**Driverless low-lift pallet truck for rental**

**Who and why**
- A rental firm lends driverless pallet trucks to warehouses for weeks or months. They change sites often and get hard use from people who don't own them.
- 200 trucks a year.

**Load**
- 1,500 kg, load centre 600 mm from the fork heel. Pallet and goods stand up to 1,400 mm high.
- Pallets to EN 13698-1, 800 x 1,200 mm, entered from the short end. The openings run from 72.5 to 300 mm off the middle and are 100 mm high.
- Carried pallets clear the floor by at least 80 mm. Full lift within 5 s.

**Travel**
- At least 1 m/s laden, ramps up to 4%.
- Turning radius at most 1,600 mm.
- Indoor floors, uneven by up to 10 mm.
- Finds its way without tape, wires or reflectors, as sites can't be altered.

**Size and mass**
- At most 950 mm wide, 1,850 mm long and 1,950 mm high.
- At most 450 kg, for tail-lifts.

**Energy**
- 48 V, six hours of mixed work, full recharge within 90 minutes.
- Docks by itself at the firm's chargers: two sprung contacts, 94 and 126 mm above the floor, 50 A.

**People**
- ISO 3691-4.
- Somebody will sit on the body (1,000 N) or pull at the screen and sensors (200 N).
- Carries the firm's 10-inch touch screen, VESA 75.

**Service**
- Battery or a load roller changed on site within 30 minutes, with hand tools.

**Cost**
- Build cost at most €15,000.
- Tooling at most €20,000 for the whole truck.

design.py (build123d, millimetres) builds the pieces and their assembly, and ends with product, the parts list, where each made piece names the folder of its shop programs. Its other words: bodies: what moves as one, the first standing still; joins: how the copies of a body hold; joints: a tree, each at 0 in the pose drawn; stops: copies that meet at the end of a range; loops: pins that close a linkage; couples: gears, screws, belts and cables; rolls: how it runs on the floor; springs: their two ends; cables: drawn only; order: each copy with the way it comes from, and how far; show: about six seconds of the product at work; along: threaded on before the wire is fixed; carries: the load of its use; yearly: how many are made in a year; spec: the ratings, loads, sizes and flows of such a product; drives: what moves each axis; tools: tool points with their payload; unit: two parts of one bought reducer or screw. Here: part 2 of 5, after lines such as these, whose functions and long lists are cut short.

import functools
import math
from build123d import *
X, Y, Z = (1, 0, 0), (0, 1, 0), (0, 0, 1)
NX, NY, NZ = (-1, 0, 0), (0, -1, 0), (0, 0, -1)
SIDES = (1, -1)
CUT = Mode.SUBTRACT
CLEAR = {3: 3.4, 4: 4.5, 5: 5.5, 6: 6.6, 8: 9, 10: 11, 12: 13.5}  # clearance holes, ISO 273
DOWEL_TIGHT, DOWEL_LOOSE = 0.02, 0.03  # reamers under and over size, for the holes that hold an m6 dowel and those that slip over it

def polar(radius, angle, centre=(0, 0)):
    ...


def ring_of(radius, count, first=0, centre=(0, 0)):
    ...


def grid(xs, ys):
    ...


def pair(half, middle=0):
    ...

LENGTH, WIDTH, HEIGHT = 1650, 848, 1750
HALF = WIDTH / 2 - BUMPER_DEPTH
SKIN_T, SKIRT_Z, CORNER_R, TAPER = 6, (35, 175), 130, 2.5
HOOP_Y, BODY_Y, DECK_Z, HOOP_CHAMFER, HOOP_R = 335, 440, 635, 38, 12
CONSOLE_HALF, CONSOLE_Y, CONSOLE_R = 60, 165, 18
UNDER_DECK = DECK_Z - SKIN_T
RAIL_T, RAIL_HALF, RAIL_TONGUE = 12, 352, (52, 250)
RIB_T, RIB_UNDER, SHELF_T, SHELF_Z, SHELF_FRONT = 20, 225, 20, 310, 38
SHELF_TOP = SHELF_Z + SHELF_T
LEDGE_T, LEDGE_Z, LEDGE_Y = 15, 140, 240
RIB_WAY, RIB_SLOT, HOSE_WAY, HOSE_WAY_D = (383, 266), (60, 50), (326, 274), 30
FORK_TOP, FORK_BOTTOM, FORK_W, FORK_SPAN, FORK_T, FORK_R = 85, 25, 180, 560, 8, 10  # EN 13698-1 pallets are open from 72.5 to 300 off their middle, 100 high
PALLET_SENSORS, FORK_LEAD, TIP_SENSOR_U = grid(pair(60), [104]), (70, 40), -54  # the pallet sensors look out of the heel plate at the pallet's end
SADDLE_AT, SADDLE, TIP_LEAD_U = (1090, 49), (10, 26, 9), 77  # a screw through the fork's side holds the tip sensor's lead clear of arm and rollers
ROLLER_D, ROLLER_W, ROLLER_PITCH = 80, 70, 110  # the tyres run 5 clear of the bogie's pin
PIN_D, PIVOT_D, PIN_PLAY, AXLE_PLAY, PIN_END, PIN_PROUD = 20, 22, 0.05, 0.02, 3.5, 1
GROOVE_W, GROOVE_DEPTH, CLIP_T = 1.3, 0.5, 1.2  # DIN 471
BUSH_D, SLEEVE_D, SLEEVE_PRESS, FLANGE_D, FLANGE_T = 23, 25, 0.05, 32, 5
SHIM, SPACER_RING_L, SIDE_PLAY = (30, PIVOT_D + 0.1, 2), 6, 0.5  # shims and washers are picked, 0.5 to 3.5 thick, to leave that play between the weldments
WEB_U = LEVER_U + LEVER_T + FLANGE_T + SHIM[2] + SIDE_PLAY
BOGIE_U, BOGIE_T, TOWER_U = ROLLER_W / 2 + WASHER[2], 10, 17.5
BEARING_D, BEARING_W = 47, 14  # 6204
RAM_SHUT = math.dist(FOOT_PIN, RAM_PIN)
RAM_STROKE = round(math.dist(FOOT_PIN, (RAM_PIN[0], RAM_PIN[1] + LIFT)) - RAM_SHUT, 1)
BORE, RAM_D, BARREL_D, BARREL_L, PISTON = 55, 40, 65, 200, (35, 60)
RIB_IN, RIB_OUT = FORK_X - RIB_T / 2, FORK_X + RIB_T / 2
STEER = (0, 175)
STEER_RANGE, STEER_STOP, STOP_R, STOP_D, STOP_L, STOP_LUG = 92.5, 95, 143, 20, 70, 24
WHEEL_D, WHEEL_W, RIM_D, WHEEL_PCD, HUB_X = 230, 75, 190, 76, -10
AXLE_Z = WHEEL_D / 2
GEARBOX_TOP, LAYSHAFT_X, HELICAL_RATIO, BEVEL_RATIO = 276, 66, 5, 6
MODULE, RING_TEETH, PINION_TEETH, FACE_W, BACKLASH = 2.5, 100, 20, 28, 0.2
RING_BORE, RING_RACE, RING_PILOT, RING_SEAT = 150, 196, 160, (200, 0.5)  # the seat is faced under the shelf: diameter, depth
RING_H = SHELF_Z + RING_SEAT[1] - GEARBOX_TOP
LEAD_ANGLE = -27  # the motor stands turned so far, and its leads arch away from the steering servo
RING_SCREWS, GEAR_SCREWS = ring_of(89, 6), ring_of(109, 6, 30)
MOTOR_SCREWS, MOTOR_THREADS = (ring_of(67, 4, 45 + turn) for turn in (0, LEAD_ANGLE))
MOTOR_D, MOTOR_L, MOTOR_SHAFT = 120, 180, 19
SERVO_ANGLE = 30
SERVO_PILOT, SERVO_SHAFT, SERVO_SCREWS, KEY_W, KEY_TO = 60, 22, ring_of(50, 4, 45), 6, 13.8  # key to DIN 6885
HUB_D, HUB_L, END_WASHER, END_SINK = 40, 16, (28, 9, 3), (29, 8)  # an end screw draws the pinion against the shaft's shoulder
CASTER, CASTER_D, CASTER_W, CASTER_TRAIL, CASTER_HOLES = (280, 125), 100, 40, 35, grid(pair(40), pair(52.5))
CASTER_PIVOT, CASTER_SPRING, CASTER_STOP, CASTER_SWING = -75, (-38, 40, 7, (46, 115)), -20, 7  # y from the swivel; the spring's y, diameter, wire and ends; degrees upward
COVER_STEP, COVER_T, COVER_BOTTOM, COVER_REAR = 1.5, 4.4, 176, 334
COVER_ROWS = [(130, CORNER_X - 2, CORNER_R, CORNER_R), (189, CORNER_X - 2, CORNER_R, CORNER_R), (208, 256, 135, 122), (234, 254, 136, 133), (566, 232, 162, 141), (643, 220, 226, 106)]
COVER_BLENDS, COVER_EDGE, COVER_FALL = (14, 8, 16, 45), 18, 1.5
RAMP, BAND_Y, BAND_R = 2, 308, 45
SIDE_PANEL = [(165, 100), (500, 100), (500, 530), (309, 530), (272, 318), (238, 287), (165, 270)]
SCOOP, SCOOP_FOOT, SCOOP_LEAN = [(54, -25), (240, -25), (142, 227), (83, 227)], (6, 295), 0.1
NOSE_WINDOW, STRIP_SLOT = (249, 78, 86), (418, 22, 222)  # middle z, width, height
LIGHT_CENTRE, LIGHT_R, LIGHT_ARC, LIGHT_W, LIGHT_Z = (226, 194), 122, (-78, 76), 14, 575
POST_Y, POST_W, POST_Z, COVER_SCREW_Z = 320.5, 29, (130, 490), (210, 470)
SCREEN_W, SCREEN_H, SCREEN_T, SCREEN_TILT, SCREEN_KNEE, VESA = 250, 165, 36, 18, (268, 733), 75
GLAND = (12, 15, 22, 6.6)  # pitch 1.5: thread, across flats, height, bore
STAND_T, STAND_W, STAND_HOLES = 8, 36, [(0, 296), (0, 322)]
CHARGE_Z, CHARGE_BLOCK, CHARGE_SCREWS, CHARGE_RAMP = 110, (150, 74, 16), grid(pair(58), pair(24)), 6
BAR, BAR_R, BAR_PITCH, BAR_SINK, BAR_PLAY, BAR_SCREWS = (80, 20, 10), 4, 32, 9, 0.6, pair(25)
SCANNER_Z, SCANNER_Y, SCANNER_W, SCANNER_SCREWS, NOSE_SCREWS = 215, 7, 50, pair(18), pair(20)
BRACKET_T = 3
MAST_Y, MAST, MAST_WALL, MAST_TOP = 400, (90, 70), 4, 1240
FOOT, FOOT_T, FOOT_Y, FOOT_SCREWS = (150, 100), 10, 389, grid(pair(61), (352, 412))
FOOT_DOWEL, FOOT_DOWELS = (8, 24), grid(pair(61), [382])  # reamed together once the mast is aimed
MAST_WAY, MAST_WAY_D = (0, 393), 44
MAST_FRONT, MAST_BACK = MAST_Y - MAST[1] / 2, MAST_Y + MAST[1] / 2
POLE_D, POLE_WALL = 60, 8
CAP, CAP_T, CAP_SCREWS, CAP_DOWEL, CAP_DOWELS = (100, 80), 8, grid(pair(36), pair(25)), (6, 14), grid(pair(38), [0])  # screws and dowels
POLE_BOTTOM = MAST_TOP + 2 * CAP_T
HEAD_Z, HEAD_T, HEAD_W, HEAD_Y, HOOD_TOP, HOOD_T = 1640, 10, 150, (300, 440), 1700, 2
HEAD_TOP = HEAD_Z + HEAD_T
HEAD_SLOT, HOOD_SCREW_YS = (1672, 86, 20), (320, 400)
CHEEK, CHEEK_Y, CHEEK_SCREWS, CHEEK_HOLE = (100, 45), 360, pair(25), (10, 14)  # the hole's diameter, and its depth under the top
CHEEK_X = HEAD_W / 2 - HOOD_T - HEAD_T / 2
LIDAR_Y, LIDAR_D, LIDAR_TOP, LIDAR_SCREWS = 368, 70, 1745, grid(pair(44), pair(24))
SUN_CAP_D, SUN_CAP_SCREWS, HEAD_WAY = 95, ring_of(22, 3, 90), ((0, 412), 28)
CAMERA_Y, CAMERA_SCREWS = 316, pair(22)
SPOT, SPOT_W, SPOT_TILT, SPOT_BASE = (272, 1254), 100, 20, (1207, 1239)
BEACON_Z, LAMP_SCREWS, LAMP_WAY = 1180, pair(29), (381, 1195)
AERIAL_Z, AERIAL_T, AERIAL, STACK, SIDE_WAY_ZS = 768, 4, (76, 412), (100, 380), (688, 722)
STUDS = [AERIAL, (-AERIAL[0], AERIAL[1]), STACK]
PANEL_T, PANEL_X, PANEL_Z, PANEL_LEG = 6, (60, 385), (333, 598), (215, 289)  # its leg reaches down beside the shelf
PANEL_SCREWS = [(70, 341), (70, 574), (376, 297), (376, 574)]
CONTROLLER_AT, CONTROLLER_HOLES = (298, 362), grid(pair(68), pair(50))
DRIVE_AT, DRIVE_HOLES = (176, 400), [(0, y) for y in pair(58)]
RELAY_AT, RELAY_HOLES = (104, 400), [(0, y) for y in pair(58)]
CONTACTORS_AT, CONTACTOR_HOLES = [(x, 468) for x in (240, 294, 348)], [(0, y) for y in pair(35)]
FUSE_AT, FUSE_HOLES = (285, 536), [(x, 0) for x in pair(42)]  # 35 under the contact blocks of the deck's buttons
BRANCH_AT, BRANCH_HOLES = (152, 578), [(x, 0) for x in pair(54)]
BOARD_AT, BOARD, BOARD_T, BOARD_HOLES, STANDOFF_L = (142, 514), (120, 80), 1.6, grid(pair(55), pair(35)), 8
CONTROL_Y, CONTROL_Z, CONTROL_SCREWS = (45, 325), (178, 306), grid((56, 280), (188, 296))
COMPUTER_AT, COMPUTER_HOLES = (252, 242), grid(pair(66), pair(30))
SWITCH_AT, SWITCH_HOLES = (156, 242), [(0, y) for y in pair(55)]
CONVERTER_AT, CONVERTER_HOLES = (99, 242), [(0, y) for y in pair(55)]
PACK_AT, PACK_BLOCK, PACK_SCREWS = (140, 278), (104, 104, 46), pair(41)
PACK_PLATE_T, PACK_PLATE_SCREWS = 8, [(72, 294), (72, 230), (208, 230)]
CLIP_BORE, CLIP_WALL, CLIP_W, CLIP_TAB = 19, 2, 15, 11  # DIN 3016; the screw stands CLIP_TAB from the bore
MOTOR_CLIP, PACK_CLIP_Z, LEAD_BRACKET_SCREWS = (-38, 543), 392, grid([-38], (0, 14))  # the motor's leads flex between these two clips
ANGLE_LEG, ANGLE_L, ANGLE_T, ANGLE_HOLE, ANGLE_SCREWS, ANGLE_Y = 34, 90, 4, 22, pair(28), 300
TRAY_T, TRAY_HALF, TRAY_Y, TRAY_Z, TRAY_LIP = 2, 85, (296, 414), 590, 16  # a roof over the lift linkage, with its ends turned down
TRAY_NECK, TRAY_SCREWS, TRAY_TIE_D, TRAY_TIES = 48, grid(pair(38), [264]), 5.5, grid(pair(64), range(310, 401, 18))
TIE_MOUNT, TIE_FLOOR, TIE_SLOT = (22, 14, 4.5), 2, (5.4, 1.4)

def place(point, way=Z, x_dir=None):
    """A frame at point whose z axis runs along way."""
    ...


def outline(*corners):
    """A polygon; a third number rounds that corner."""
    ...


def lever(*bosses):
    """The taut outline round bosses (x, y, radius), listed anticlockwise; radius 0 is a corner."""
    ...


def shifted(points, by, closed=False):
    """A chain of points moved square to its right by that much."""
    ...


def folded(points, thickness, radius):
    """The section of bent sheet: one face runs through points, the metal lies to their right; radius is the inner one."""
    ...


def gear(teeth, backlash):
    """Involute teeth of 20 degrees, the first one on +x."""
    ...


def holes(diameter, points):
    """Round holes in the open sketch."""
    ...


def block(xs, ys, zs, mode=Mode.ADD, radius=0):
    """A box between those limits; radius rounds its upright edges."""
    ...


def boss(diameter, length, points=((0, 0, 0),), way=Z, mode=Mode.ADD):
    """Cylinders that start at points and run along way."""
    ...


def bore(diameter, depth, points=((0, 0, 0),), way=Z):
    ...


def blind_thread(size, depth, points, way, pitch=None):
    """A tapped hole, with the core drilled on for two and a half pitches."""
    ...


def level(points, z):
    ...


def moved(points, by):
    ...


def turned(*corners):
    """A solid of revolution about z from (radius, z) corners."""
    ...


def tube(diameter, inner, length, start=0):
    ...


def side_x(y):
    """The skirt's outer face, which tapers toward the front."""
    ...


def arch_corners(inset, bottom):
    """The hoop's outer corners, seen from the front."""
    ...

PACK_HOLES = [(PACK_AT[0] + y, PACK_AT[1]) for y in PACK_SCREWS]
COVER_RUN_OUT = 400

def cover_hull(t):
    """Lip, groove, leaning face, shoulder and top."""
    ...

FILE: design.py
@functools.cache
def cover_body(t):
    """The hull with its rear band, side panels and the two scoops of the face."""
    creep, bottom, dive, fall = t * (math.hypot(1, RAMP) - RAMP), COVER_ROWS[0][0], 36, math.tan(math.radians(COVER_FALL))

    def band(y, inset):
        first, *top, last = arch_corners(inset, bottom)
        return Plane.XZ.offset(-y) * outline(first, *((*c, BAND_R - inset) for c in top), last).face()

    scoop_floor = Plane((0, *SCOOP_FOOT), x_dir=X, z_dir=(0, -1, SCOOP_LEAN))
    scoop = Solid.make_loft([scoop_floor.offset(h - t) * Wire.make_polygon(shifted(SCOOP, creep + h * RAMP, True)) for h in (0, 20)], ruled=True)
    panel = Solid.make_loft([Plane.YZ.offset(HALF - t - d) * Wire.make_polygon(shifted(SIDE_PANEL, d * RAMP - creep, True)) for d in (-1, 27)], ruled=True)
    start = t + (COVER_REAR - BAND_Y) * fall
    with BuildPart() as part:
        add(cover_hull(t))
        loft([band(BAND_Y + creep - dive * RAMP, start + dive), band(BAND_Y + creep, start), band(COVER_RUN_OUT, t - (COVER_RUN_OUT - COVER_REAR) * fall)], ruled=True)
        add([panel, panel.mirror(Plane.YZ)])
        with BuildSketch(Plane.XY.offset(bottom + 10)):
            front, rear = -20, COVER_RUN_OUT - 10
            across = lambda y: side_x(y) - t / math.cos(math.radians(TAPER))
            add(outline((across(front), front), (across(rear), rear), (-across(rear), rear), (-across(front), front)))
        extrude(amount=DECK_Z, mode=Mode.INTERSECT)
        add([scoop, scoop.mirror(Plane.YZ)], mode=CUT)
    return part.part


def light_track(width):
    """The right shoulder light, seen from above."""
    with BuildSketch() as sketch:
        SlotArc(Edge.make_circle(LIGHT_R, Plane((*LIGHT_CENTRE, 0)), LIGHT_ARC[0], sum(LIGHT_ARC)), width)
    return sketch.sketch


def cover_openings():
    """What the router takes out: from the front (in x, z), and from above (in x, y)."""
    with BuildSketch() as front:
        with Locations((0, NOSE_WINDOW[0])):
            RectangleRounded(*NOSE_WINDOW[1:], 10)
        with Locations((0, STRIP_SLOT[0])):
            SlotOverall(STRIP_SLOT[2], STRIP_SLOT[1], rotation=90)
    with BuildSketch() as above:
        add(light_track(LIGHT_W))
        mirror(about=Plane.YZ)
        with Locations((0, CONSOLE_Y - 2)):
            RectangleRounded(2 * CONSOLE_HALF + 4, 200, CONSOLE_R + 2, align=(Align.CENTER, Align.MIN))
    return front.sketch, above.sketch


COVER_SLEEVE = 4.7
POST_WAYS = [(s * math.cos(math.radians(TAPER)), -math.sin(math.radians(TAPER)), 0) for s in SIDES]
COVER_SCREW_PLACES = [place((s * side_x(POST_Y), POST_Y, z), way) * Pos(0, 0, COVER_SLEEVE - SKIN_T) for s, way in zip(SIDES, POST_WAYS) for z in COVER_SCREW_Z]


@functools.cache
def make_cover():
    front, above = cover_openings()
    with BuildPart() as part:
        add(cover_body(COVER_STEP))
        add(cover_body(COVER_STEP + COVER_T), mode=CUT)
        block(pair(WIDTH / 2), (-10, COVER_REAR), (COVER_BOTTOM, DECK_Z + 10), Mode.INTERSECT)
        extrude(Plane.XZ * front, amount=50, dir=Y, mode=CUT)
        extrude(Plane.XY.offset(LIGHT_Z) * above, amount=70, dir=Z, mode=CUT)
        with Locations(*COVER_SCREW_PLACES):
            Hole(8 / 2, 2 * COVER_T)
    return part.part


LENS_BACK, LENS_PLAY, LENS_LIP, GLUE_LINE = 9, 1, 8, 0.1
# Each LED tape is stuck by its back onto a carrier and shines across a gap at its lens
TAPE_T, TAPE_W, TAPE_L, LED, LED_PITCH, CARRIER_T = 0.4, 8, 200, (3.5, 2.8, 0.8), 12.5, 2
SHOULDER_R, SHOULDER_Z, SHOULDER_TAPE_Z, SHOULDER_LEDGE, SHOULDER_TAIL = 106, 586, 595, 10, 12  # the upright wall's face and foot; its tail, in degrees, takes the lead's tie
CHANNEL_HALF, CHANNEL_DEPTH, CHANNEL_TAIL, LEAD_TIE = 14, 17, 16, (2, 4)


def shoulder_layer(width, outer, inner=None):
    with BuildPart() as part:
        extrude(Plane.XY.offset(LIGHT_Z - 10) * light_track(width), amount=80, dir=Z)
        add(cover_hull(outer), mode=Mode.INTERSECT)
        if inner:
            add(cover_hull(inner), mode=CUT)
    return part.part


@functools.cache
def make_right_lens():
    with BuildPart() as part:
        add(shoulder_layer(LIGHT_W - LENS_PLAY, 0))
        add(shoulder_layer(LIGHT_W + LENS_LIP, COVER_STEP + COVER_T + GLUE_LINE))
        add(cover_hull(LENS_BACK), mode=CUT)
    return part.part


def make_left_lens():
    with BuildPart() as part:
        mirror(make_right_lens(), Plane.YZ)
    return part.part


def round_the_light(angle):
    """The upright plane through the shoulder light's centre at that angle: x is the radius, y the height."""
    return Plane((*LIGHT_CENTRE, 0), x_dir=(*polar(1, angle), 0), z_dir=(*polar(1, angle - 90), 0))


LIGHT_AXIS = Axis((*LIGHT_CENTRE, 0), Z)


@functools.cache
def make_right_carrier():
    """An upright wall, so that the tape bends the easy way, with a floor that throws the light up and a flange that is glued into the cover"""
    face, back, low, start, skin = SHOULDER_R, SHOULDER_R - CARRIER_T, SHOULDER_Z, LIGHT_ARC[0] - SHOULDER_TAIL, COVER_STEP + COVER_T + GLUE_LINE
    with BuildPart() as part:
        with BuildSketch(round_the_light(start)):
            add(outline((face - SHOULDER_LEDGE, low), (back, low), (back, DECK_Z), (face - SHOULDER_LEDGE, DECK_Z)))
        revolve(axis=LIGHT_AXIS, revolution_arc=LIGHT_ARC[1] + SHOULDER_TAIL)
        add(cover_hull(skin + CARRIER_T), mode=CUT)
        with BuildSketch(round_the_light(start)):
            add(outline((back, low), (face + SHOULDER_LEDGE, low), (face + SHOULDER_LEDGE, low + CARRIER_T), (face, low + CARRIER_T), (face, DECK_Z), (back, DECK_Z)))
        revolve(axis=LIGHT_AXIS, revolution_arc=LIGHT_ARC[1] + SHOULDER_TAIL)
        add(cover_hull(skin), mode=Mode.INTERSECT)
        with Locations(*(round_the_light(start + SHOULDER_TAIL / 3).location * Pos(face, z) for z in pair(3, SHOULDER_TAPE_Z))):
            Box(4 * CARRIER_T, *LEAD_TIE, mode=CUT)
    return part.part


def make_left_carrier():
    with BuildPart() as part:
        mirror(make_right_carrier(), Plane.YZ)
    return part.part


@functools.cache
def make_right_led_tape():
    (length, width, height), step = LED, math.degrees(LED_PITCH / SHOULDER_R)
    with BuildPart() as part:
        with BuildSketch(round_the_light(LIGHT_ARC[0])):
            with Locations((SHOULDER_R + TAPE_T / 2, SHOULDER_TAPE_Z)):
                Rectangle(TAPE_T, TAPE_W)
        revolve(axis=LIGHT_AXIS, revolution_arc=LIGHT_ARC[1])
        with Locations(*(round_the_light(sum(LIGHT_ARC) - (k + 0.5) * step).location * Pos(SHOULDER_R + TAPE_T / 2, SHOULDER_TAPE_Z) for k in range(int(LIGHT_ARC[1] / step)))):
            Box(height + TAPE_T / 2, width, length, align=(Align.MIN, Align.CENTER, Align.CENTER))
    return part.part


def make_left_led_tape():
    with BuildPart() as part:
        mirror(make_right_led_tape(), Plane.YZ)
    return part.part


FACE_FOOT, FACE_HEAD = ((y - radius, z) for z, x, y, radius in COVER_ROWS[3:5])
FACE_LEAN = (FACE_HEAD[0] - FACE_FOOT[0]) / (FACE_HEAD[1] - FACE_FOOT[1])
STRIP_PLACE = place((0, FACE_FOOT[0] + (STRIP_SLOT[0] - FACE_FOOT[1]) * FACE_LEAN, STRIP_SLOT[0]), (0, -1, FACE_LEAN), X)


def make_centre_lens():
    _, width, length = STRIP_SLOT
    with BuildPart() as part:
        with BuildSketch():
            SlotOverall(length - 2 * LENS_PLAY, width - LENS_PLAY, rotation=90)
        extrude(amount=-LENS_BACK)
        fillet(part.faces().sort_by(Axis.Z)[-1].edges(), 1)
        with BuildSketch(Plane.XY.offset(-LENS_BACK)):
            SlotOverall(length + LENS_LIP, width + LENS_LIP, rotation=90)
        extrude(amount=LENS_BACK - COVER_STEP - COVER_T - 0.25)
    return part.part


def make_centre_carrier():  # a channel, glued onto the back of the lens; the leads are tied to its tail
    with BuildPart() as part:
        block(pair(CHANNEL_HALF), pair(TAPE_L / 2), (-CHANNEL_DEPTH, -LENS_BACK))
        block(pair(CHANNEL_HALF - 1.5 * CARRIER_T), pair(TAPE_L / 2), (-CHANNEL_DEPTH, -LENS_BACK), CUT)
        with BuildSketch(Plane.XY.offset(-CHANNEL_DEPTH)):
            add(outline((CHANNEL_HALF, -TAPE_L / 2), *((x, TAPE_L / 2 + CHANNEL_TAIL, 4) for x in pair(CHANNEL_HALF)), (-CHANNEL_HALF, -TAPE_L / 2)))
            with Locations(*grid(pair(7), [(TAPE_L + CHANNEL_TAIL) / 2])):
                Rectangle(*LEAD_TIE, mode=CUT)
        extrude(amount=-CARRIER_T)
    return part.part


def make_centre_led_tape():
    length, width, height = LED
    with BuildPart() as part:
        block(pair(TAPE_W / 2), pair(TAPE_L / 2), (-CHANNEL_DEPTH, TAPE_T - CHANNEL_DEPTH))
        with BuildSketch(Plane.XY.offset(TAPE_T - CHANNEL_DEPTH)):
            with GridLocations(0, LED_PITCH, 1, round(TAPE_L / LED_PITCH)):
                Rectangle(width, length)
        extrude(amount=height)
    return part.part


# ---------------------------------------------------------------- front fittings
BAR_HOLES = grid(BAR_SCREWS, pair(BAR_PITCH / 2))
BAR_PROUD, BAR_WASHER = 0.1, (12, 6.4, 1.6)  # washers ISO 7089 M6 bear on the sleeves, so the plastic takes no preload
CHARGE_CBORE, BAR_SLEEVE = (10, 6), (8, 6.4, CHARGE_BLOCK[2] - BAR_SINK + BAR_PROUD)
BAR_FACE, BAR_SCREW_L, SUNK_HEAD, HEAD_UNDER, BAR_NUT = CHARGE_BLOCK[2] - BAR_SINK + BAR[2], 30, 13.44, 0.3, (6, 10, 5.2)  # ISO 10642 M6, a little under the contact face; ISO 4032


def make_charging_block():
    width, height, depth = CHARGE_BLOCK
    with BuildPart() as part:
        block(pair(width / 2), pair(height / 2), (0, depth))
        chamfer(part.edges().filter_by(Axis.Y).group_by(Axis.Z)[-1], CHARGE_RAMP)
        with BuildSketch(Plane.XY.offset(depth)):
            with Locations(*grid([0], pair(BAR_PITCH / 2))):
                RectangleRounded(BAR[0] + BAR_PLAY, BAR[1] + BAR_PLAY, BAR_R)
        extrude(amount=-BAR_SINK, mode=CUT)
        bore(BAR_SLEEVE[0] + 0.2, depth, BAR_HOLES)
        with Locations(*level(CHARGE_SCREWS, depth)):
            CounterBoreHole(CLEAR[5] / 2, CHARGE_CBORE[0] / 2, CHARGE_CBORE[1])
    return part.part


def make_charging_bar():
    with BuildPart() as part:
        with BuildSketch():
            RectangleRounded(*BAR[:2], BAR_R)
        extrude(amount=BAR[2])
        with Locations(*level(grid(BAR_SCREWS, [0]), BAR[2])):
            CounterSinkHole(CLEAR[6] / 2, SUNK_HEAD / 2 + HEAD_UNDER, counter_sink_angle=90)
    return part.part


def make_scanner_bracket():
    half = NOSE_WINDOW[1] / 2 - 5
    with BuildPart() as part:
        with BuildSketch(Plane.YZ):
            add(folded([(SHELF_FRONT, SHELF_TOP + 2), (SHELF_FRONT, SCANNER_Z - BRACKET_T), (SCANNER_Y + 2 - SCANNER_W / 2, SCANNER_Z - BRACKET_T)], BRACKET_T, BRACKET_T))
        extrude(amount=half, both=True)
        fillet(part.edges().filter_by(Axis.Z).group_by(Axis.Y)[0], 14)
        bore(CLEAR[4], BRACKET_T, [(x, SCANNER_Y, SCANNER_Z) for x in SCANNER_SCREWS], NZ)
        bore(CLEAR[6], BRACKET_T, [(x, SHELF_FRONT, SHELF_Z + SHELF_T / 2) for x in NOSE_SCREWS], NY)
    return part.part


# ---------------------------------------------------------------- screen stand, mast and head
SCREEN_PLACE = place((0, *SCREEN_KNEE), (0, *polar(1, 180 - SCREEN_TILT)), X) * Pos(0, SCREEN_H / 2, 0)
VESA_HOLES = grid(pair(VESA / 2), pair(VESA / 2))


def make_screen_stand():
    y, z = SCREEN_KNEE
    with BuildPart() as part:
        with BuildSketch(Plane.YZ):
            add(folded([(HOOP_Y - 2, DECK_Z), (y, DECK_Z), SCREEN_KNEE, polar(SCREEN_H / 2, 90 - SCREEN_TILT, SCREEN_KNEE)], STAND_T, STAND_T + 1))
        extrude(amount=STAND_W / 2, both=True)
        with BuildSketch(Plane(SCREEN_PLACE)):
            RectangleRounded(VESA + 20, VESA + 20, 8)
            holes(CLEAR[4], VESA_HOLES)
        extrude(amount=-STAND_T)
        bore(CLEAR[6], STAND_T, level(STAND_HOLES, DECK_Z))
    return part.part


def make_mast_foot():
    with BuildPart() as part:
        with BuildSketch():
            with Locations((0, FOOT_Y)):
                RectangleRounded(*FOOT, 8)
            holes(CLEAR[8], FOOT_SCREWS)
            holes(FOOT_DOWEL[0] + DOWEL_LOOSE, FOOT_DOWELS)
            holes(MAST_WAY_D, [MAST_WAY])
        extrude(amount=FOOT_T)
    return part.part


MAST_R, SPOT_SCREW_Z = 2 * MAST_WALL, sum(SPOT_BASE) / 2


def make_lower_mast():
    with BuildPart() as part:
        with BuildSketch(Plane.XY.offset(DECK_Z + FOOT_T)):
            RectangleRounded(*MAST, MAST_R)
            RectangleRounded(MAST[0] - 2 * MAST_WALL, MAST[1] - 2 * MAST_WALL, MAST_R - MAST_WALL, mode=CUT)
        extrude(amount=MAST_TOP - DECK_Z - FOOT_T)
        half, back = MAST[0] / 2, MAST[1] / 2
        bore(4, MAST_WALL, [(x, -back, z) for x, z in grid(LAMP_SCREWS, (SPOT_SCREW_Z, BEACON_Z))], Y)
        bore(14, MAST[0], [(-half, 0, SIDE_WAY_ZS[1])], X)  # leads of aerials and stack light
        bore(14, MAST_WALL, [(half, 0, SIDE_WAY_ZS[0])], NX)  # the screen's lead
        bore(14, MAST_WALL, [(-half, LAMP_WAY[0] - MAST_Y, LAMP_WAY[1])], X)  # leads of the lamps
    return part.part


def mast_plate(screw_d, dowel_d):
    with BuildPart() as part:
        with BuildSketch():
            RectangleRounded(*CAP, 6)
            holes(POLE_D - 2 * POLE_WALL, [(0, 0)])
            holes(screw_d, CAP_SCREWS)
            holes(dowel_d, CAP_DOWELS)
        extrude(amount=CAP_T)
    return part.part


def make_mast_cap():
    return mast_plate(6, CAP_DOWEL[0] - DOWEL_TIGHT)


def make_mast_flange():
    return mast_plate(CLEAR[6], CAP_DOWEL[0] + DOWEL_LOOSE)


def make_upper_mast():
    return tube(POLE_D, POLE_D - 2 * POLE_WALL, HEAD_Z - POLE_BOTTOM, POLE_BOTTOM)


HEAD_HALF = HEAD_W / 2 - HOOD_T
HOOD_SCREW_PLACES = [place((s * HEAD_W / 2, y, HEAD_Z + HEAD_T / 2), (s, 0, 0)) for s in SIDES for y in HOOD_SCREW_YS]
CHEEK_HOLES = [(x, CHEEK_Y + y) for x in pair(CHEEK_X) for y in CHEEK_SCREWS]


def make_head_plate():
    front, back = HEAD_Y[0] - 6, HEAD_Y[1] - HOOD_T
    with BuildPart() as part:
        with BuildSketch():
            with Locations((0, (front + back) / 2)):
                RectangleRounded(2 * HEAD_HALF, back - front, 5)
            holes(HEAD_WAY[1], [HEAD_WAY[0]])
            holes(4, moved(LIDAR_SCREWS, (0, LIDAR_Y)))
            holes(CLEAR[4], CHEEK_HOLES + grid(CAMERA_SCREWS, [CAMERA_Y]))
        extrude(amount=HEAD_T)
        for s in SIDES:
            blind_thread(4, 9, [(s * HEAD_HALF, y, HEAD_T / 2) for y in HOOD_SCREW_YS], (-s, 0, 0))
    return part.part


def make_head_cheek():
    length, height = CHEEK
    with BuildPart() as part:
        with BuildSketch(Plane.YZ):
            add(outline((-length / 2, 0), (-length / 2, -height, 5), (length / 2, -height, 5), (length / 2, 0)))
            holes(CHEEK_HOLE[0], [(0, -CHEEK_HOLE[1])])
        extrude(amount=HEAD_T / 2, both=True)
        blind_thread(4, 9, [(0, y, 0) for y in CHEEK_SCREWS], NZ)
    return part.part


def make_head_hood():
    half, (front, back), bend = HEAD_W / 2, HEAD_Y, 2 * HOOD_T + 0.5
    with BuildPart() as part:
        with BuildSketch(Plane.XZ.offset(bend - back)):
            add(folded([(-half, HEAD_Z), (-half, HOOD_TOP), (half, HOOD_TOP), (half, HEAD_Z)], HOOD_T, HOOD_T))
        extrude(amount=back - front - 2 * bend)
        with BuildSketch(Plane.YZ):
            add(folded([(front, HEAD_TOP + 0.5), (front, HOOD_TOP), (back, HOOD_TOP), (back, HEAD_Z)], HOOD_T, HOOD_T))
        extrude(amount=half - bend, both=True)
        bore(LIDAR_D + 2, HOOD_T, [(0, LIDAR_Y, HOOD_TOP)], NZ)
        with BuildSketch(Plane.XZ.offset(-front)):
            with Locations((0, HEAD_SLOT[0])):
                RectangleRounded(*HEAD_SLOT[1:], 3)
        extrude(amount=-HOOD_T, mode=CUT)
        with Locations(*HOOD_SCREW_PLACES):
            Hole(CLEAR[4] / 2, HOOD_T)
    return part.part


def make_sun_cap():
    with BuildPart() as part:
        with BuildSketch():
            Circle(SUN_CAP_D / 2)
            holes(CLEAR[4], SUN_CAP_SCREWS)
        extrude(amount=BRACKET_T)
    return part.part


def make_spot_bracket():
    half, (low, high), (y, z) = SPOT_W / 2 + BRACKET_T, SPOT_BASE, SPOT
    with BuildPart() as part:
        with BuildSketch(Plane.XY.offset(low)):
            add(folded([(-half, y - 20), (-half, MAST_FRONT), (half, MAST_FRONT), (half, y - 20)], BRACKET_T, BRACKET_T))
        extrude(amount=z + 20 - low)
        with BuildSketch(Plane.YZ):
            add(lever((y, z, 13), (MAST_FRONT - 30, low, 0), (MAST_FRONT - 30, high, 0)))
            add(outline((MAST_FRONT - 30, low), (MAST_FRONT, low), (MAST_FRONT, high), (MAST_FRONT - 30, high)))
            holes(CLEAR[6], [SPOT])
        extrude(amount=half, both=True, mode=Mode.INTERSECT)
        bore(CLEAR[4], BRACKET_T, [(x, MAST_FRONT, SPOT_SCREW_Z) for x in LAMP_SCREWS], NY)
    return part.part


def make_aerial_bracket():  # a collar, welded to three sides of the mast
    half, gap, front, back = STACK[0] + 16, MAST[0] / 2 + 0.2, STACK[1] - 16, MAST_BACK + 10
    with BuildPart() as part:
        with BuildSketch():
            ear = [(gap, MAST_BACK, MAST_WALL), (gap, front, 2), (half, front, 12), (half, STACK[1] + 16, 12), (AERIAL[0], back, 12)]
            add(outline(*ear, *((-x, y, r) for x, y, r in ear[::-1])))
            holes(12.5, STUDS)
        extrude(amount=-AERIAL_T)
    return part.part


CONTACTOR_SCREWS = [p for at in CONTACTORS_AT for p in moved(CONTACTOR_HOLES, at)]
POWER_M4 = moved(DRIVE_HOLES, DRIVE_AT) + moved(RELAY_HOLES, RELAY_AT) + CONTACTOR_SCREWS + moved(FUSE_HOLES, FUSE_AT) + moved(BRANCH_HOLES, BRANCH_AT)
CONTROL_M4 = moved(COMPUTER_HOLES, COMPUTER_AT) + moved(SWITCH_HOLES, SWITCH_AT) + moved(CONVERTER_HOLES, CONVERTER_AT)


def make_power_panel():
    (left, right), (low, top), (leg, foot) = PANEL_X, PANEL_Z, PANEL_LEG
    with BuildPart() as part:
        with BuildSketch():
            add(outline(*((*corner, 6) for corner in ((left, low), (leg, low), (leg, foot), (right, foot), (right, top), (left, top)))))
            holes(CLEAR[6], PANEL_SCREWS)
            holes(5, moved(CONTROLLER_HOLES, CONTROLLER_AT))
            holes(4, POWER_M4)
            holes(3, moved(BOARD_HOLES, BOARD_AT))
        extrude(amount=-PANEL_T)
    return part.part


def make_control_panel():
    with BuildPart() as part:
        with BuildSketch(Plane.YZ):
            with Locations((sum(CONTROL_Y) / 2, sum(CONTROL_Z) / 2)):
                RectangleRounded(CONTROL_Y[1] - CONTROL_Y[0], CONTROL_Z[1] - CONTROL_Z[0], 6)
            holes(CLEAR[6], CONTROL_SCREWS)
            holes(4, CONTROL_M4)
        extrude(amount=-PANEL_T)
    return part.part


BOARD_R, BOARD_HOLE, PLUG_H = 3, 3.2, 6
BOARD_OUTPUTS = {name: (12 * k - 42, 33) for k, name in enumerate(("lights", "spot", "beacon", "green", "amber", "sounder", "charge", "resume"))}
BOARD_TIERS = ("green", "amber")  # these two share the stack light's plug
BOARD_INPUTS = ("high", "low", "home", "pallet_l", "pallet_r", "dock")
BOARD_PLUGS = ({name: at for name, at in BOARD_OUTPUTS.items() if name not in BOARD_TIERS} | {"stack": (0, 33)} | {name: (16 * k - 40, -33) for k, name in enumerate(BOARD_INPUTS)}
               | {"supply": (-53, 20), "can_in": (-54, -8), "can_out": (-46, -8), "relay": (53, 0)})  # JST PH and EH


def make_io_board():
    with BuildPart() as part:
        with BuildSketch():
            RectangleRounded(*BOARD, BOARD_R)
            holes(BOARD_HOLE, BOARD_HOLES)
        extrude(amount=BOARD_T)
    return part.part


CLIP_R, CLIP_REACH = CLIP_BORE / 2 + CLIP_WALL, CLIP_BORE / 2 + CLIP_TAB
PACK_CLIP_REACH = (RIB_OUT - CLIP_R) / math.cos(math.radians(LEAD_ANGLE))  # from the steering axis
PACK_CLIP_SCREW = (round(polar(PACK_CLIP_REACH, LEAD_ANGLE, STEER)[1]) + CLIP_REACH, PACK_CLIP_Z)


def make_pack_plate():  # the power pack comes off with it, from the side; its top takes the clip of the motor's leads
    with BuildPart() as part:
        with BuildSketch(Plane.YZ):
            add(lever(*((*p, 13) for p in (*PACK_PLATE_SCREWS, PACK_HOLES[0], PACK_CLIP_SCREW))))
            holes(CLEAR[10], PACK_HOLES)
            holes(CLEAR[8], PACK_PLATE_SCREWS)
            holes(6, [PACK_CLIP_SCREW])
        extrude(amount=PACK_PLATE_T)
    return part.part


BRAKE_TOP, LEAD_BRACKET_T = GEARBOX_TOP + MOTOR_L + 44, 4


def make_lead_bracket():  # stands on the brake, about the steering axis; its clip takes the leads' pull off the motor's terminals
    x, z = MOTOR_CLIP[0], MOTOR_CLIP[1] - CLIP_REACH - BRAKE_TOP
    with BuildPart() as part:
        with BuildSketch(Plane.YZ.offset(x)):
            add(folded([(LEAD_BRACKET_SCREWS[1][1] + 8, 0), (-CLIP_R - LEAD_BRACKET_T, 0), (-CLIP_R - LEAD_BRACKET_T, z + 10)], LEAD_BRACKET_T, LEAD_BRACKET_T))
        extrude(amount=9, both=True)
        bore(CLEAR[4], LEAD_BRACKET_T, level(LEAD_BRACKET_SCREWS, 0))
        bore(6, LEAD_BRACKET_T, [(x, -CLIP_R, z)], NY)
    return part.part

def make_harness_tray():  # hangs under the doubler's tongue; the leads that cross the truck lie on it, tied through its holes
    (front, back), under, low = TRAY_Y, UNDER_DECK - RAIL_T, TRAY_Z - TRAY_LIP
    with BuildPart() as part:
        with BuildSketch(Plane.XZ.offset(-back)):
            add(folded([(-TRAY_HALF, low), (-TRAY_HALF, TRAY_Z), (TRAY_HALF, TRAY_Z), (TRAY_HALF, low)], TRAY_T, TRAY_T))
        extrude(amount=back - front - 2 * TRAY_T)
        with BuildSketch(Plane.YZ):
            add(folded([(RAIL_TONGUE[1] + 2, under), (front, under), (front, TRAY_Z), (back, TRAY_Z)], TRAY_T, TRAY_T))
        extrude(amount=TRAY_NECK, both=True)
        bore(TRAY_TIE_D, TRAY_T, level(TRAY_TIES, TRAY_Z), NZ)
        bore(CLEAR[6], TRAY_T, level(TRAY_SCREWS, under), NZ)
    return part.part


def make_battery_angle():
    with BuildPart() as part:
        with BuildSketch(Plane.YZ):
            add(folded([(0, ANGLE_LEG), (0, 0), (-ANGLE_LEG, 0)], ANGLE_T, ANGLE_T + 1))
        extrude(amount=ANGLE_L / 2, both=True)
        bore(CLEAR[6], ANGLE_T, [(x, -ANGLE_HOLE, 0) for x in ANGLE_SCREWS])
        bore(CLEAR[6], ANGLE_T, [(x / 2, 0, ANGLE_HOLE) for x in ANGLE_SCREWS], NY)
    return part.part


# ---------------------------------------------------------------- standard parts
CAP_HEADS = {3: (5.5, 3, 2.5), 4: (7, 4, 3), 5: (8.5, 5, 4), 6: (10, 6, 5), 8: (13, 8, 6), 10: (16, 10, 8)}  # ISO 4762: head, height, key
BUTTON_HEADS = {4: (7.6, 2.2, 2.5), 5: (9.5, 2.75, 3), 6: (10.5, 3.3, 4), 8: (14, 4.4, 5)}  # ISO 7380


def hexagon(across, low, high, mode=Mode.ADD):
    extrude(Face(Wire.make_polygon(level(ring_of(across / math.sqrt(3), 6), low))), amount=high - low, dir=Z, mode=mode)


def sunk_screw(d, length):
    with BuildPart() as part:
        add(turned((0, -length), (d / 2 - 0.4, -length), (d / 2, 0.4 - length), (d / 2, (d - SUNK_HEAD) / 2), (SUNK_HEAD / 2, 0), (0, 0)))
        hexagon(4, -2.6, 0, CUT)
    return part.part


@functools.cache
def screw(standard):
    kind, size = standard.split(" M")
    d, length = map(int, size.split("x"))
    if kind == "ISO10642":
        return sunk_screw(d, length)
    head, height, key = (CAP_HEADS if kind == "ISO4762" else BUTTON_HEADS)[d]
    crown = [(head / 2, 0.9 * height), (head / 2 - 0.1 * height, height)] if kind == "ISO4762" else [(head / 2, 0.15 * height), (0.42 * head, 0.55 * height), (0.24 * head, height)]
    with BuildPart() as part:
        add(turned((0, -length), (d / 2 - 0.4, -length), (d / 2, 0.4 - length), (d / 2, 0), (head / 2, 0), *crown, (0, height)))
        hexagon(key, 0.45 * height, height, CUT)
    return part.part


def lead_clip(size):  # about its screw, its tab on z = 0, the leads along x
    radius, reach = size / 2 + CLIP_WALL, size / 2 + CLIP_TAB
    with BuildPart() as part:
        boss(2 * radius, CLIP_W, [(-CLIP_W / 2, reach, radius)], X)
        block(pair(CLIP_W / 2), (-CLIP_W / 2, reach), (0, CLIP_WALL))
        bore(size - 0.2, CLIP_W, [(-CLIP_W / 2, reach, radius)], X)
        bore(CLEAR[6], CLIP_WALL)
    return part.part


def make_tie_mount():  # its back on z = 0, the leads along y
    (length, width, height), (slot_w, slot_h) = TIE_MOUNT, TIE_SLOT
    with BuildPart() as part:
        block(pair(length / 2), pair(width / 2), (0, height), radius=2)
        block(pair(length / 2), pair(slot_w / 2), (TIE_FLOOR, TIE_FLOOR + slot_h), CUT)
        bore(9, height, [(0, 0, TIE_FLOOR)])
        bore(CLEAR[4], TIE_FLOOR)
    return part.part


def make_lead_saddle():  # about its screw, its back on z = 0, the lead along x
    width, length, height = SADDLE
    below = FORK_LEAD[1] - SADDLE_AT[1]
    with BuildPart() as part:
        block(pair(width / 2), pair(length / 2, below / 2), (0, height), radius=2)
        bore(5, height)
        bore(4.2, width, [(-width / 2, below, FORK_W / 2 - FORK_T - TIP_LEAD_U)], X)
    return part.part


def nut(size, across, height):
    with BuildPart() as part:
        hexagon(across, 0, height)
        bore(size, height)
    return part.part


def grease_nipple(size, across):  # DIN 71412 A
    with BuildPart() as part:
        add(turned((0, -5.5), (size / 2, -5.5), (size / 2, 3), (2.2, 5), (3.25, 7), (3.25, 8), (2, 9.5), (0, 9.5)))
        hexagon(across, 0, 3)
    return part.part


def circlip(shaft):  # DIN 471
    inner = shaft / 2 - GROOVE_DEPTH
    with BuildPart() as part:
        with BuildSketch():
            with Locations((-0.4, 0)):
                Circle(inner + 2.4)
            with Locations((inner + 1, 0)):
                RectangleRounded(6, 10, 1.5)
            Circle(inner, mode=CUT)
            Rectangle(shaft, 1.5, align=(Align.MIN, Align.CENTER), mode=CUT)
            holes(2, grid([inner + 2], pair(2.8)))
        extrude(amount=CLIP_T)
    return part.part


def wrapped_bush(length):
    return tube(BUSH_D, PIN_D, length, -length / 2)


def make_standoff():
    with BuildPart() as part:
        hexagon(5.5, 0, STANDOFF_L)
        boss(3, 4.5, way=NZ)
        bore(3, 6, [(0, 0, STANDOFF_L)], NZ)
    return part.part


def dowel(diameter, length):
    with BuildPart() as part:
        boss(diameter, length)
        chamfer(part.edges().filter_by(GeomType.CIRCLE), diameter / 10)
    return part.part


def make_lifting_eye():  # DIN 580 M12
    with BuildPart() as part:
        add(turned((0, -20.5), (6, -20.5), (6, 0), (15, 0), (15, 4), (8, 12), (0, 12)))
        with Locations(place((0, 0, 28), Y)):
            Torus(20.5, 5.5)
    return part.part


def make_cable_gland():
    size, across, height, inner = GLAND
    neck, cap = 0.4 * across, 0.557 * across
    with BuildPart() as part:
        add(turned((0, -8), (size / 2, -8), (size / 2, 0), (neck, 0), (neck, 5.5), (cap, 5.5), (cap, height - 6), (neck, height), (0, height)))
        hexagon(across, 0, 3.5)
        bore(inner, height + 8, [(0, 0, -8)])
    return part.part


def make_lead_bush():  # for a 9 mm hole
    return turned((2.2, -SKIN_T), (4.5, -SKIN_T), (4.5, 0), (7, 0), (7, 2), (2.2, 2))


def grommet(hole, wall):
    r = hole / 2
    return turned((r - 2.5, -wall - 1.5), (r + 0.2, -wall - 1.5), (r + 0.8, -wall), (r, -wall), (r, 0), (r + 2, 0), (r + 2, 2), (r - 2.5, 2))


def make_rib_grommet():
    with BuildPart() as part:
        for over, low, high, mode in ((4, 0, 2, Mode.ADD), (0, -RIB_T, 0, Mode.ADD), (1.6, -RIB_T - 1.5, -RIB_T, Mode.ADD), (-5, -RIB_T - 2, 2, CUT)):
            with BuildSketch(Plane.XY.offset(low)):
                SlotOverall(*(size + over for size in RIB_SLOT))
            extrude(amount=high - low, mode=mode)
    return part.part


GEAR_Z, GEAR_CASE_Z, FLANGE_Z = (246, 262), 236, GEARBOX_TOP - 12
HELICAL_PINION = 2 * LAYSHAFT_X / (1 + HELICAL_RATIO)  # pitch diameters
BEVEL_PINION, LAYSHAFT_D, OUTPUT_D = 20, 20, 40
CASE_X, CROWN_X = (42, 108), LAYSHAFT_X + BEVEL_PINION / 2 + 0.3
LAY_BEARING_ZS, OUTPUT_BEARING_XS = (182, 228), (8, 92)


def make_gearbox_housing():
    inner, outer = CASE_X
    with BuildPart() as part:
        boss(236, GEARBOX_TOP - FLANGE_Z, [(0, 0, FLANGE_Z)])
        block(pair(STOP_LUG / 2), (100, STOP_R + 6), (FLANGE_Z - 2, GEARBOX_TOP - 2))
        with BuildSketch(Plane.XY.offset(GEAR_CASE_Z)):
            add(lever((0, 0, 42), (LAYSHAFT_X, 0, 63)))
        extrude(amount=FLANGE_Z - GEAR_CASE_Z)
        block((inner, outer - 8), pair(40), (AXLE_Z, GEAR_CASE_Z), radius=12)
        boss(146, outer - inner, [(inner, 0, AXLE_Z)], X)
        boss(84, inner - OUTPUT_BEARING_XS[0], [(inner, 0, AXLE_Z)], NX)
        with BuildSketch(Plane.XY.offset(GEAR_Z[0] - 4)):
            add(lever((0, 0, 20), (LAYSHAFT_X, 0, 57)))
        extrude(amount=24, mode=CUT)
        bore(130, outer - inner - 8, [(outer, 0, AXLE_Z)], NX)
        bore(68, outer, [(0, 0, AXLE_Z)], X)
        bore(37, GEAR_Z[0] - AXLE_Z - 45, [(LAYSHAFT_X, 0, AXLE_Z + 45)])
        bore(30.1, 12, [(0, 0, GEARBOX_TOP)], NZ)
        bore(80, 3, [(0, 0, GEARBOX_TOP)], NZ)
        bore(6, 8, level(MOTOR_THREADS, GEARBOX_TOP), NZ)
        bore(8, 12, level(GEAR_SCREWS, GEARBOX_TOP), NZ)
    return part.part


def make_gearbox_cover():
    with BuildPart() as part:
        add(turned((0, 0), (34, 0), (34, -16), (40, -16), (40, 0), (73, 0), (73, 4), (45, 4), (40, 7), (0, 7)))
        boss(9, 3, level(ring_of(66, 8, 22.5), 4))
    return part.part


def make_input_pinion():
    with BuildPart() as part:
        boss(HELICAL_PINION - 0.4, GEAR_Z[1] + 1 - GEAR_Z[0], [(0, 0, GEAR_Z[0])])
        boss(30, 24, [(0, 0, GEAR_Z[1] + 1)])
        with BuildSketch(Plane.XY.offset(GEAR_Z[1] + 4)):
            Circle(MOTOR_SHAFT / 2)
            split(bisect_by=Plane.YZ.offset(MOTOR_SHAFT / 2 - 2), keep=Keep.BOTTOM)
        extrude(amount=21, mode=CUT)
    return part.part


def make_pinion_shaft():
    low = AXLE_Z + BEVEL_PINION * BEVEL_RATIO / 2
    wheel = HELICAL_PINION * HELICAL_RATIO / 2 - 0.2
    return turned((0, low - 18), (BEVEL_PINION / 2 - 2, low - 18), (BEVEL_PINION / 2, low), (LAYSHAFT_D / 2 - 0.02, low + 1), (LAYSHAFT_D / 2 - 0.02, GEAR_Z[0]), (wheel, GEAR_Z[0]), (wheel, GEAR_Z[1]), (0, GEAR_Z[1]))


def make_output_shaft():  # along z, with the wheel's flange and the crown wheel
    shaft, crown = OUTPUT_D / 2 - 0.02, BEVEL_PINION * BEVEL_RATIO / 2
    with BuildPart() as part:
        add(turned((0, HUB_X - 10), (22, HUB_X - 10), (22, HUB_X), (52, HUB_X), (52, HUB_X + 16), (shaft, HUB_X + 16), (shaft, CROWN_X + 6), (crown - 18, CROWN_X + 6), (crown - 18, CROWN_X + 1),
                   (crown, CROWN_X), (crown, CROWN_X + 13), (shaft, CROWN_X + 15.5), (shaft, CASE_X[1] - 1), (0, CASE_X[1] - 1)))
        bore(10, 16, level(ring_of(WHEEL_PCD / 2, 5, 90), HUB_X))
    return part.part


def make_wheel_rim():
    half = WHEEL_W / 2
    with BuildPart() as part:
        add(turned((22.03, HUB_X - 12), (RIM_D / 2 - 10, HUB_X - 12), (RIM_D / 2 - 8, -half), (RIM_D / 2, -half), (RIM_D / 2, half), (RIM_D / 2 - 8, half), (RIM_D / 2 - 10, HUB_X), (22.03, HUB_X)))
        bore(CLEAR[10], 12, level(ring_of(WHEEL_PCD / 2, 5, 90), HUB_X), NZ)
    return part.part


def tread(diameter, inner, width, edge):
    return turned((inner / 2, -width / 2), (diameter / 2, -width / 2, edge), (diameter / 2, width / 2, edge), (inner / 2, width / 2))


def make_ring_gear():
    with BuildPart() as part:
        extrude(gear(RING_TEETH, BACKLASH).rotate(Axis.Z, SERVO_ANGLE + 180 / RING_TEETH), amount=FACE_W, dir=Z)
        bore(RING_RACE + 0.1, FACE_W)
        add(tube(RING_RACE + 6.1, RING_RACE, 10.1, 11), mode=CUT)  # raceway
        with Locations(*level(GEAR_SCREWS, FACE_W)):
            CounterBoreHole(CLEAR[8] / 2, 7, 9)
    return part.part


def make_inner_ring():
    top, inner, race = RING_H, RING_BORE / 2, RING_RACE / 2
    with BuildPart() as part:
        add(turned((inner, 4), (race, 4), (race, 11.05), (race + 3, 11.05), (race + 3, 21.05), (race, 21.05), (race, top), (RING_PILOT / 2 - 0.03, top), (RING_PILOT / 2 - 0.03, top + 4), (RING_PILOT / 2 - 1, top + 5), (inner, top + 5)))
        bore(10, 22, level(RING_SCREWS, top), NZ)
    return part.part


TERMINAL_BOX, CORE_D = ((-72, -50), pair(18), (MOTOR_L - 70, MOTOR_L - 30)), 8
MOTOR_TERMINALS = (4, -4, -12, 12)  # U, V, W and the plug of brake, encoder and thermistor, along the box's top


def make_traction_stator():
    r, bore_r = MOTOR_D / 2, MOTOR_SHAFT / 2 + 0.05
    with BuildPart() as part:
        add(turned((18, -3), (39.95, -3), (39.95, 0), (73, 0), (73, 10), (r, 10), (r, MOTOR_L, 4), (bore_r, MOTOR_L), (bore_r, MOTOR_L - 16), (r - 8, MOTOR_L - 16), (r - 8, MOTOR_L - 44), (35.6, MOTOR_L - 44),
                   (35.6, 56), (r - 8, 56), (r - 8, 30), (bore_r, 30), (bore_r, 14), (18, 14)))
        for z in range(40, MOTOR_L - 50, 10):
            add(tube(MOTOR_D + 2, MOTOR_D - 8, 4, z), mode=CUT)
        block(*TERMINAL_BOX, radius=3)
        bore(CLEAR[6], 10, level(MOTOR_SCREWS, 0))
    return part.part


def make_traction_rotor():
    r = MOTOR_SHAFT / 2
    with BuildPart() as part:
        add(turned((0, -9), (r, -9), (r, 56), (35, 56), (35, MOTOR_L - 44), (r, MOTOR_L - 44), (r, MOTOR_L + 12), (42, MOTOR_L + 12), (42, MOTOR_L + 18), (r, MOTOR_L + 18), (r, MOTOR_L + 46),
                   (4, MOTOR_L + 46), (4, MOTOR_L + 56), (18, MOTOR_L + 56), (18, MOTOR_L + 58), (0, MOTOR_L + 58)))
        block((r - 2, r), pair(r), (-9, 13), CUT)
    return part.part


def make_traction_brake():  # with its hand release, for towing
    with BuildPart() as part:
        add(turned((44, 0), (54, 0), (54, 44, 3), (12, 44), (12, 18.3), (44, 18.3)))
        block(pair(6), (-66, -50), (22, 30), radius=3)
        boss(6, 16, [(0, -62, 30)])
        boss(14, 14, [(0, -62, 46)])
        bore(4, 8, level(LEAD_BRACKET_SCREWS, 44), NZ)
    return part.part


def make_traction_encoder():
    return turned((21, 0), (26, 0), (26, 24, 3), (0, 24), (0, 18), (21, 18))


def make_steering_gearbox():
    with BuildPart() as part:
        block(pair(43), pair(43), (0, 10), radius=6)
        boss(SERVO_PILOT - 0.04, 3, way=NZ)
        boss(76, 72, [(0, 0, 10)])
        block(pair(30), pair(30), (82, SERVO_GEAR_L), radius=5)
        bore(CLEAR[6], 10, level(SERVO_SCREWS, 0))
        bore(SHOULDER_D + 0.1, 30, [(0, 0, -3)])
    return part.part


SERVO_GEAR_L, SERVO_PLUGS, SHOULDER_D = 98, {"power": (0, 42, 84), "encoder": (0, 38, 110)}, 30
SHAFT_END = GEARBOX_TOP - SHELF_TOP + END_SINK[1] + 0.5


def make_steering_servo():
    with BuildPart() as part:
        block(pair(30), pair(30), (0, 98), radius=7)
        boss(56, 24, [(0, 0, 98)])
        for x, y, z in SERVO_PLUGS.values():
            block(pair(8, x), (24, y), pair(8, z), radius=2)
    return part.part


def make_steering_shaft():  # with its key, and a centre hole to DIN 332 DS M8
    low, shoulder = SHAFT_END, GEARBOX_TOP - SHELF_TOP + FACE_W + HUB_L
    with BuildPart() as part:
        add(turned((0, low), (SERVO_SHAFT / 2 - 0.5, low), (SERVO_SHAFT / 2 - 0.02, low + 0.5), (SERVO_SHAFT / 2 - 0.02, shoulder), (SHOULDER_D / 2, shoulder), (SHOULDER_D / 2, 26.9), (0, 26.9)))
        block((0, KEY_TO - 0.3), pair(KEY_W / 2 - 0.02), (low + 2, shoulder - 2))
        bore(8, 19, [(0, 0, low)])
    return part.part


def make_caster_plate():
    with BuildPart() as part:
        block(pair(53), pair(66), (LEDGE_Z - 6, LEDGE_Z), radius=10)
        boss(86, 12, [(0, 0, LEDGE_Z - 6)], NZ)
        bore(CLEAR[8], 6, level(CASTER_HOLES, LEDGE_Z), NZ)
        bore(20.1, 8, [(0, 0, LEDGE_Z - 18)])
        bore(40.2, 4.1, [(0, 0, LEDGE_Z - 12)])
    return part.part


CASTER_ARM_U, CASTER_AXLE_Z = (CASTER_W / 2 + 1, CASTER_W / 2 + 6), CASTER_D / 2


def make_caster_fork():  # the arm's two pegs meet the rims of its holes at both ends of the travel
    top, inner, reach = LEDGE_Z - 18.1, CASTER_ARM_U[1] + 0.2, CASTER_STOP - CASTER_PIVOT
    with BuildPart() as part:
        with BuildSketch(Plane.YZ):
            add(lever((CASTER_PIVOT, CASTER_AXLE_Z, 13), (CASTER_STOP, CASTER_AXLE_Z + 3, 16), (30, top, 0), (CASTER_PIVOT + 10, top, 0)))
            holes(12.05, [(CASTER_PIVOT, CASTER_AXLE_Z)])
            holes(10.02 + 4 * reach * math.sin(math.radians(CASTER_SWING / 4)), [polar(reach, CASTER_SWING / 2, (CASTER_PIVOT, CASTER_AXLE_Z))])
        extrude(amount=inner + 5, both=True)
        block(pair(inner), pair(100), (0, CASTER_SPRING[3][1]), CUT)
        boss(82, top - CASTER_SPRING[3][1], [(0, 0, top)], NZ)
        boss(24, 8, [(0, CASTER_SPRING[0], CASTER_SPRING[3][1])], NZ)
        boss(20, 7, [(0, 0, top)])
        boss(40, 4, [(0, 0, LEDGE_Z - 11.95)])
    return part.part


def make_caster_arm():
    (inner, outer), (y, diameter, _, (seat, _)) = CASTER_ARM_U, CASTER_SPRING
    with BuildPart() as part:
        with BuildSketch(Plane.YZ):
            add(lever((CASTER_PIVOT, CASTER_AXLE_Z, 12), (CASTER_TRAIL, CASTER_AXLE_Z, 14)))
        extrude(amount=outer, both=True)
        block(pair(inner), pair(100), (0, CASTER_D), CUT)
        block(pair(inner), pair(diameter / 2, y), (seat - 6, seat))
        boss(24, 8, [(0, y, seat)])
        for at, reach in ((CASTER_PIVOT, outer + 7), (CASTER_TRAIL, outer + 4)):
            boss(12, 2 * reach, [(-reach, at, CASTER_AXLE_Z)], X)
        for s in SIDES:
            boss(10, 6, [(s * outer, CASTER_STOP, CASTER_AXLE_Z)], (s, 0, 0))
    return part.part


def make_caster_spring():
    _, diameter, wire, (low, high) = CASTER_SPRING
    return tube(diameter, diameter - 2 * wire, high - low)


def make_caster_wheel():
    half = CASTER_W / 2
    return turned((6.03, -half - 0.8), (14, -half - 0.8), (14, -half), (CASTER_D / 2, -half, 6), (CASTER_D / 2, half, 6), (14, half), (14, half + 0.8), (6.03, half + 0.8))


ROLLER_CORE = 60


def make_roller_core():
    half, shoulder, seat = ROLLER_W / 2, ROLLER_W / 2 - BEARING_W, (BEARING_D - 0.014) / 2  # N7
    return turned((seat, -half), (ROLLER_CORE / 2, -half), (ROLLER_CORE / 2, half), (seat, half), (seat, shoulder), (20.5, shoulder), (20.5, -shoulder), (seat, -shoulder))


# ---------------------------------------------------------------- hydraulics
PORT_AT = PISTON[0] - 6
HOSE_PORT, FOOT_HALF, RAM_EYE_HALF = (11, -BARREL_D / 2 - 17, PORT_AT), WEB_U - SHIM[2] - SIDE_PLAY, 15
HOSE_D, HOSE_R, FERRULE = 12, 80, (17, 54)  # DN 6 to EN 857 1SC, which bends to 75; its crimped ends: diameter, and reach from the port
PORT_D, PORT_PITCH, PORT_DEPTH = 13.157, 1.337, 12  # G1/4, ISO 228
PORT_STUD, OIL_WAY, ADAPTOR_HEX, ADAPTOR_L, CONE_D, CONE_L = 9, 4.5, 7, 18, 10.4, 3.5  # 60 degree cone, ISO 8434-6
HOSE_NUT, HOSE_COLLAR, HOSE_NECK = (9, 24), 21, 9  # from the port: the swivel nut's ends, and the collar that it draws on


def make_cylinder_barrel():  # its G1/4 port holds the hose-burst valve; both eyes are bushed
    with BuildPart() as part:
        boss(BARREL_D, BARREL_L - 14, [(0, 0, 14)])
        boss(44, 2 * FOOT_HALF, [(-FOOT_HALF, 0, 0)], X)
        boss(2 * HOSE_PORT[0], 32, [(0, 4 - BARREL_D / 2, PORT_AT)], NY)  # with its banjo fitting
        bore(PIVOT_D + 0.03, 2 * WEB_U, [(-WEB_U, 0, 0)], X)
        bore(BORE, PISTON[1] + RAM_STROKE - PORT_AT + 5, [(0, 0, PORT_AT - 5)])
        boss(20, PISTON[0] - PORT_AT + 5, [(0, 0, PORT_AT - 5)])
        bore(RAM_D + 0.06, BARREL_L - PISTON[1], [(0, 0, PISTON[1])])
        bore(PORT_D, PORT_DEPTH, [HOSE_PORT], NX)
    return part.part


CONE_TIP = (CONE_D / 2 - CONE_L * math.tan(math.radians(30)), ADAPTOR_L - CONE_L)


def make_hose_adaptor():
    with BuildPart() as part:
        boss(PORT_D, PORT_STUD + ADAPTOR_L, [(0, 0, -PORT_STUD)])
        hexagon(19, 0, ADAPTOR_HEX)
        add(turned((0, -PORT_STUD), (OIL_WAY / 2, -PORT_STUD), (OIL_WAY / 2, CONE_TIP[1] - 1), CONE_TIP, (CONE_D / 2, ADAPTOR_L), (0, ADAPTOR_L)), mode=CUT)
    return part.part


def make_hose_end():
    (diameter, reach), neck = FERRULE, HOSE_NUT[1] + 3
    return turned((OIL_WAY / 2, CONE_TIP[1]), CONE_TIP, (CONE_D / 2, ADAPTOR_L), (CONE_D / 2 + 0.5, ADAPTOR_L + 1), (CONE_D / 2 + 0.5, HOSE_COLLAR), (HOSE_NECK / 2, HOSE_COLLAR),
                  (HOSE_NECK / 2, neck), (diameter / 2, neck), (diameter / 2, reach), (OIL_WAY / 2, reach))


def make_hose_nut():  # turns on the hose end, so that the hose is tightened without a twist
    with BuildPart() as part:
        hexagon(19, *HOSE_NUT)
        bore(PORT_D, HOSE_COLLAR)
        bore(HOSE_NECK + 0.2, HOSE_NUT[1])
    return part.part


PRESSURE_SENSOR_L = 40


def make_pressure_sensor():
    with BuildPart() as part:
        add(turned((0, -PORT_STUD), (PORT_D / 2, -PORT_STUD), (PORT_D / 2, 0), (9, 0), (9, PRESSURE_SENSOR_L - 10), (6, PRESSURE_SENSOR_L - 10), (6, PRESSURE_SENSOR_L), (0, PRESSURE_SENSOR_L)))
        hexagon(19, 0, 9)
    return part.part


def make_cylinder_ram():
    with BuildPart() as part:
        add(turned((0, PISTON[0]), (BORE / 2 - 0.03, PISTON[0]), (BORE / 2 - 0.03, PISTON[1]), (RAM_D / 2, PISTON[1]), (RAM_D / 2, RAM_SHUT - 36), (RAM_EYE_HALF - 1, RAM_SHUT - 32), (RAM_EYE_HALF - 1, RAM_SHUT), (0, RAM_SHUT)))
        boss(42, 2 * RAM_EYE_HALF, [(-RAM_EYE_HALF, 0, RAM_SHUT)], X)
        bore(PIN_D + 0.03, 2 * TOWER_U, [(-TOWER_U, 0, RAM_SHUT)], X)
    return part.part


PUMP_MOTOR_L, PUMP_STUDS, PUMP_FLANGE, PUMP_SCREWS = 140, [(0, y) for y in pair(20)], 6, grid(pair(41), pair(41))
PUMP_PORT, VALVE_PORT, VALVE_L = (24, PACK_BLOCK[1] / 2, -4), (-24, PACK_BLOCK[1] / 2, 0), 40
SENSOR_PORT = (PACK_BLOCK[0] / 2, 36, 0)  # on the cylinder's side of the check valve


def make_pump_block():  # pump, check valve and relief valve; G1/4 ports
    length, width, height = PACK_BLOCK
    with BuildPart() as part:
        block(pair(length / 2), pair(width / 2), pair(height / 2), radius=4)
        bore(PORT_D, PORT_DEPTH, [PUMP_PORT], NY)
        bore(PORT_D, PORT_DEPTH, [SENSOR_PORT], NX)
        bore(14, 20, [VALVE_PORT], NY)
        for s in SIDES:
            bore(6, 13, level(PUMP_SCREWS, s * height / 2), (0, 0, -s))
        boss(18, 16, [(length / 2, -20, 0)], X)
        bore(10, 16, [(-length / 2, y, 0) for y in PACK_SCREWS], X)
    return part.part


def make_pump_motor():
    with BuildPart() as part:
        block(pair(50), pair(50), (0, PUMP_FLANGE), radius=8)
        bore(CLEAR[6], PUMP_FLANGE, level(PUMP_SCREWS, 0))
        add(turned((0, 0), (46, 0), (46, 14), (41, 16), (41, PUMP_MOTOR_L, 6), (0, PUMP_MOTOR_L)))
        boss(10, 14, level(PUMP_STUDS, PUMP_MOTOR_L))
    return part.part


TANK_R, TANK_NOSE, TANK_H, TANK_WALL, FILLER_X = 48, (104, 32, 16), 95, 3, 82  # holds 0.85 litres; 0.7 of oil stands 17 under the lid, and the ram takes 0.27 of it
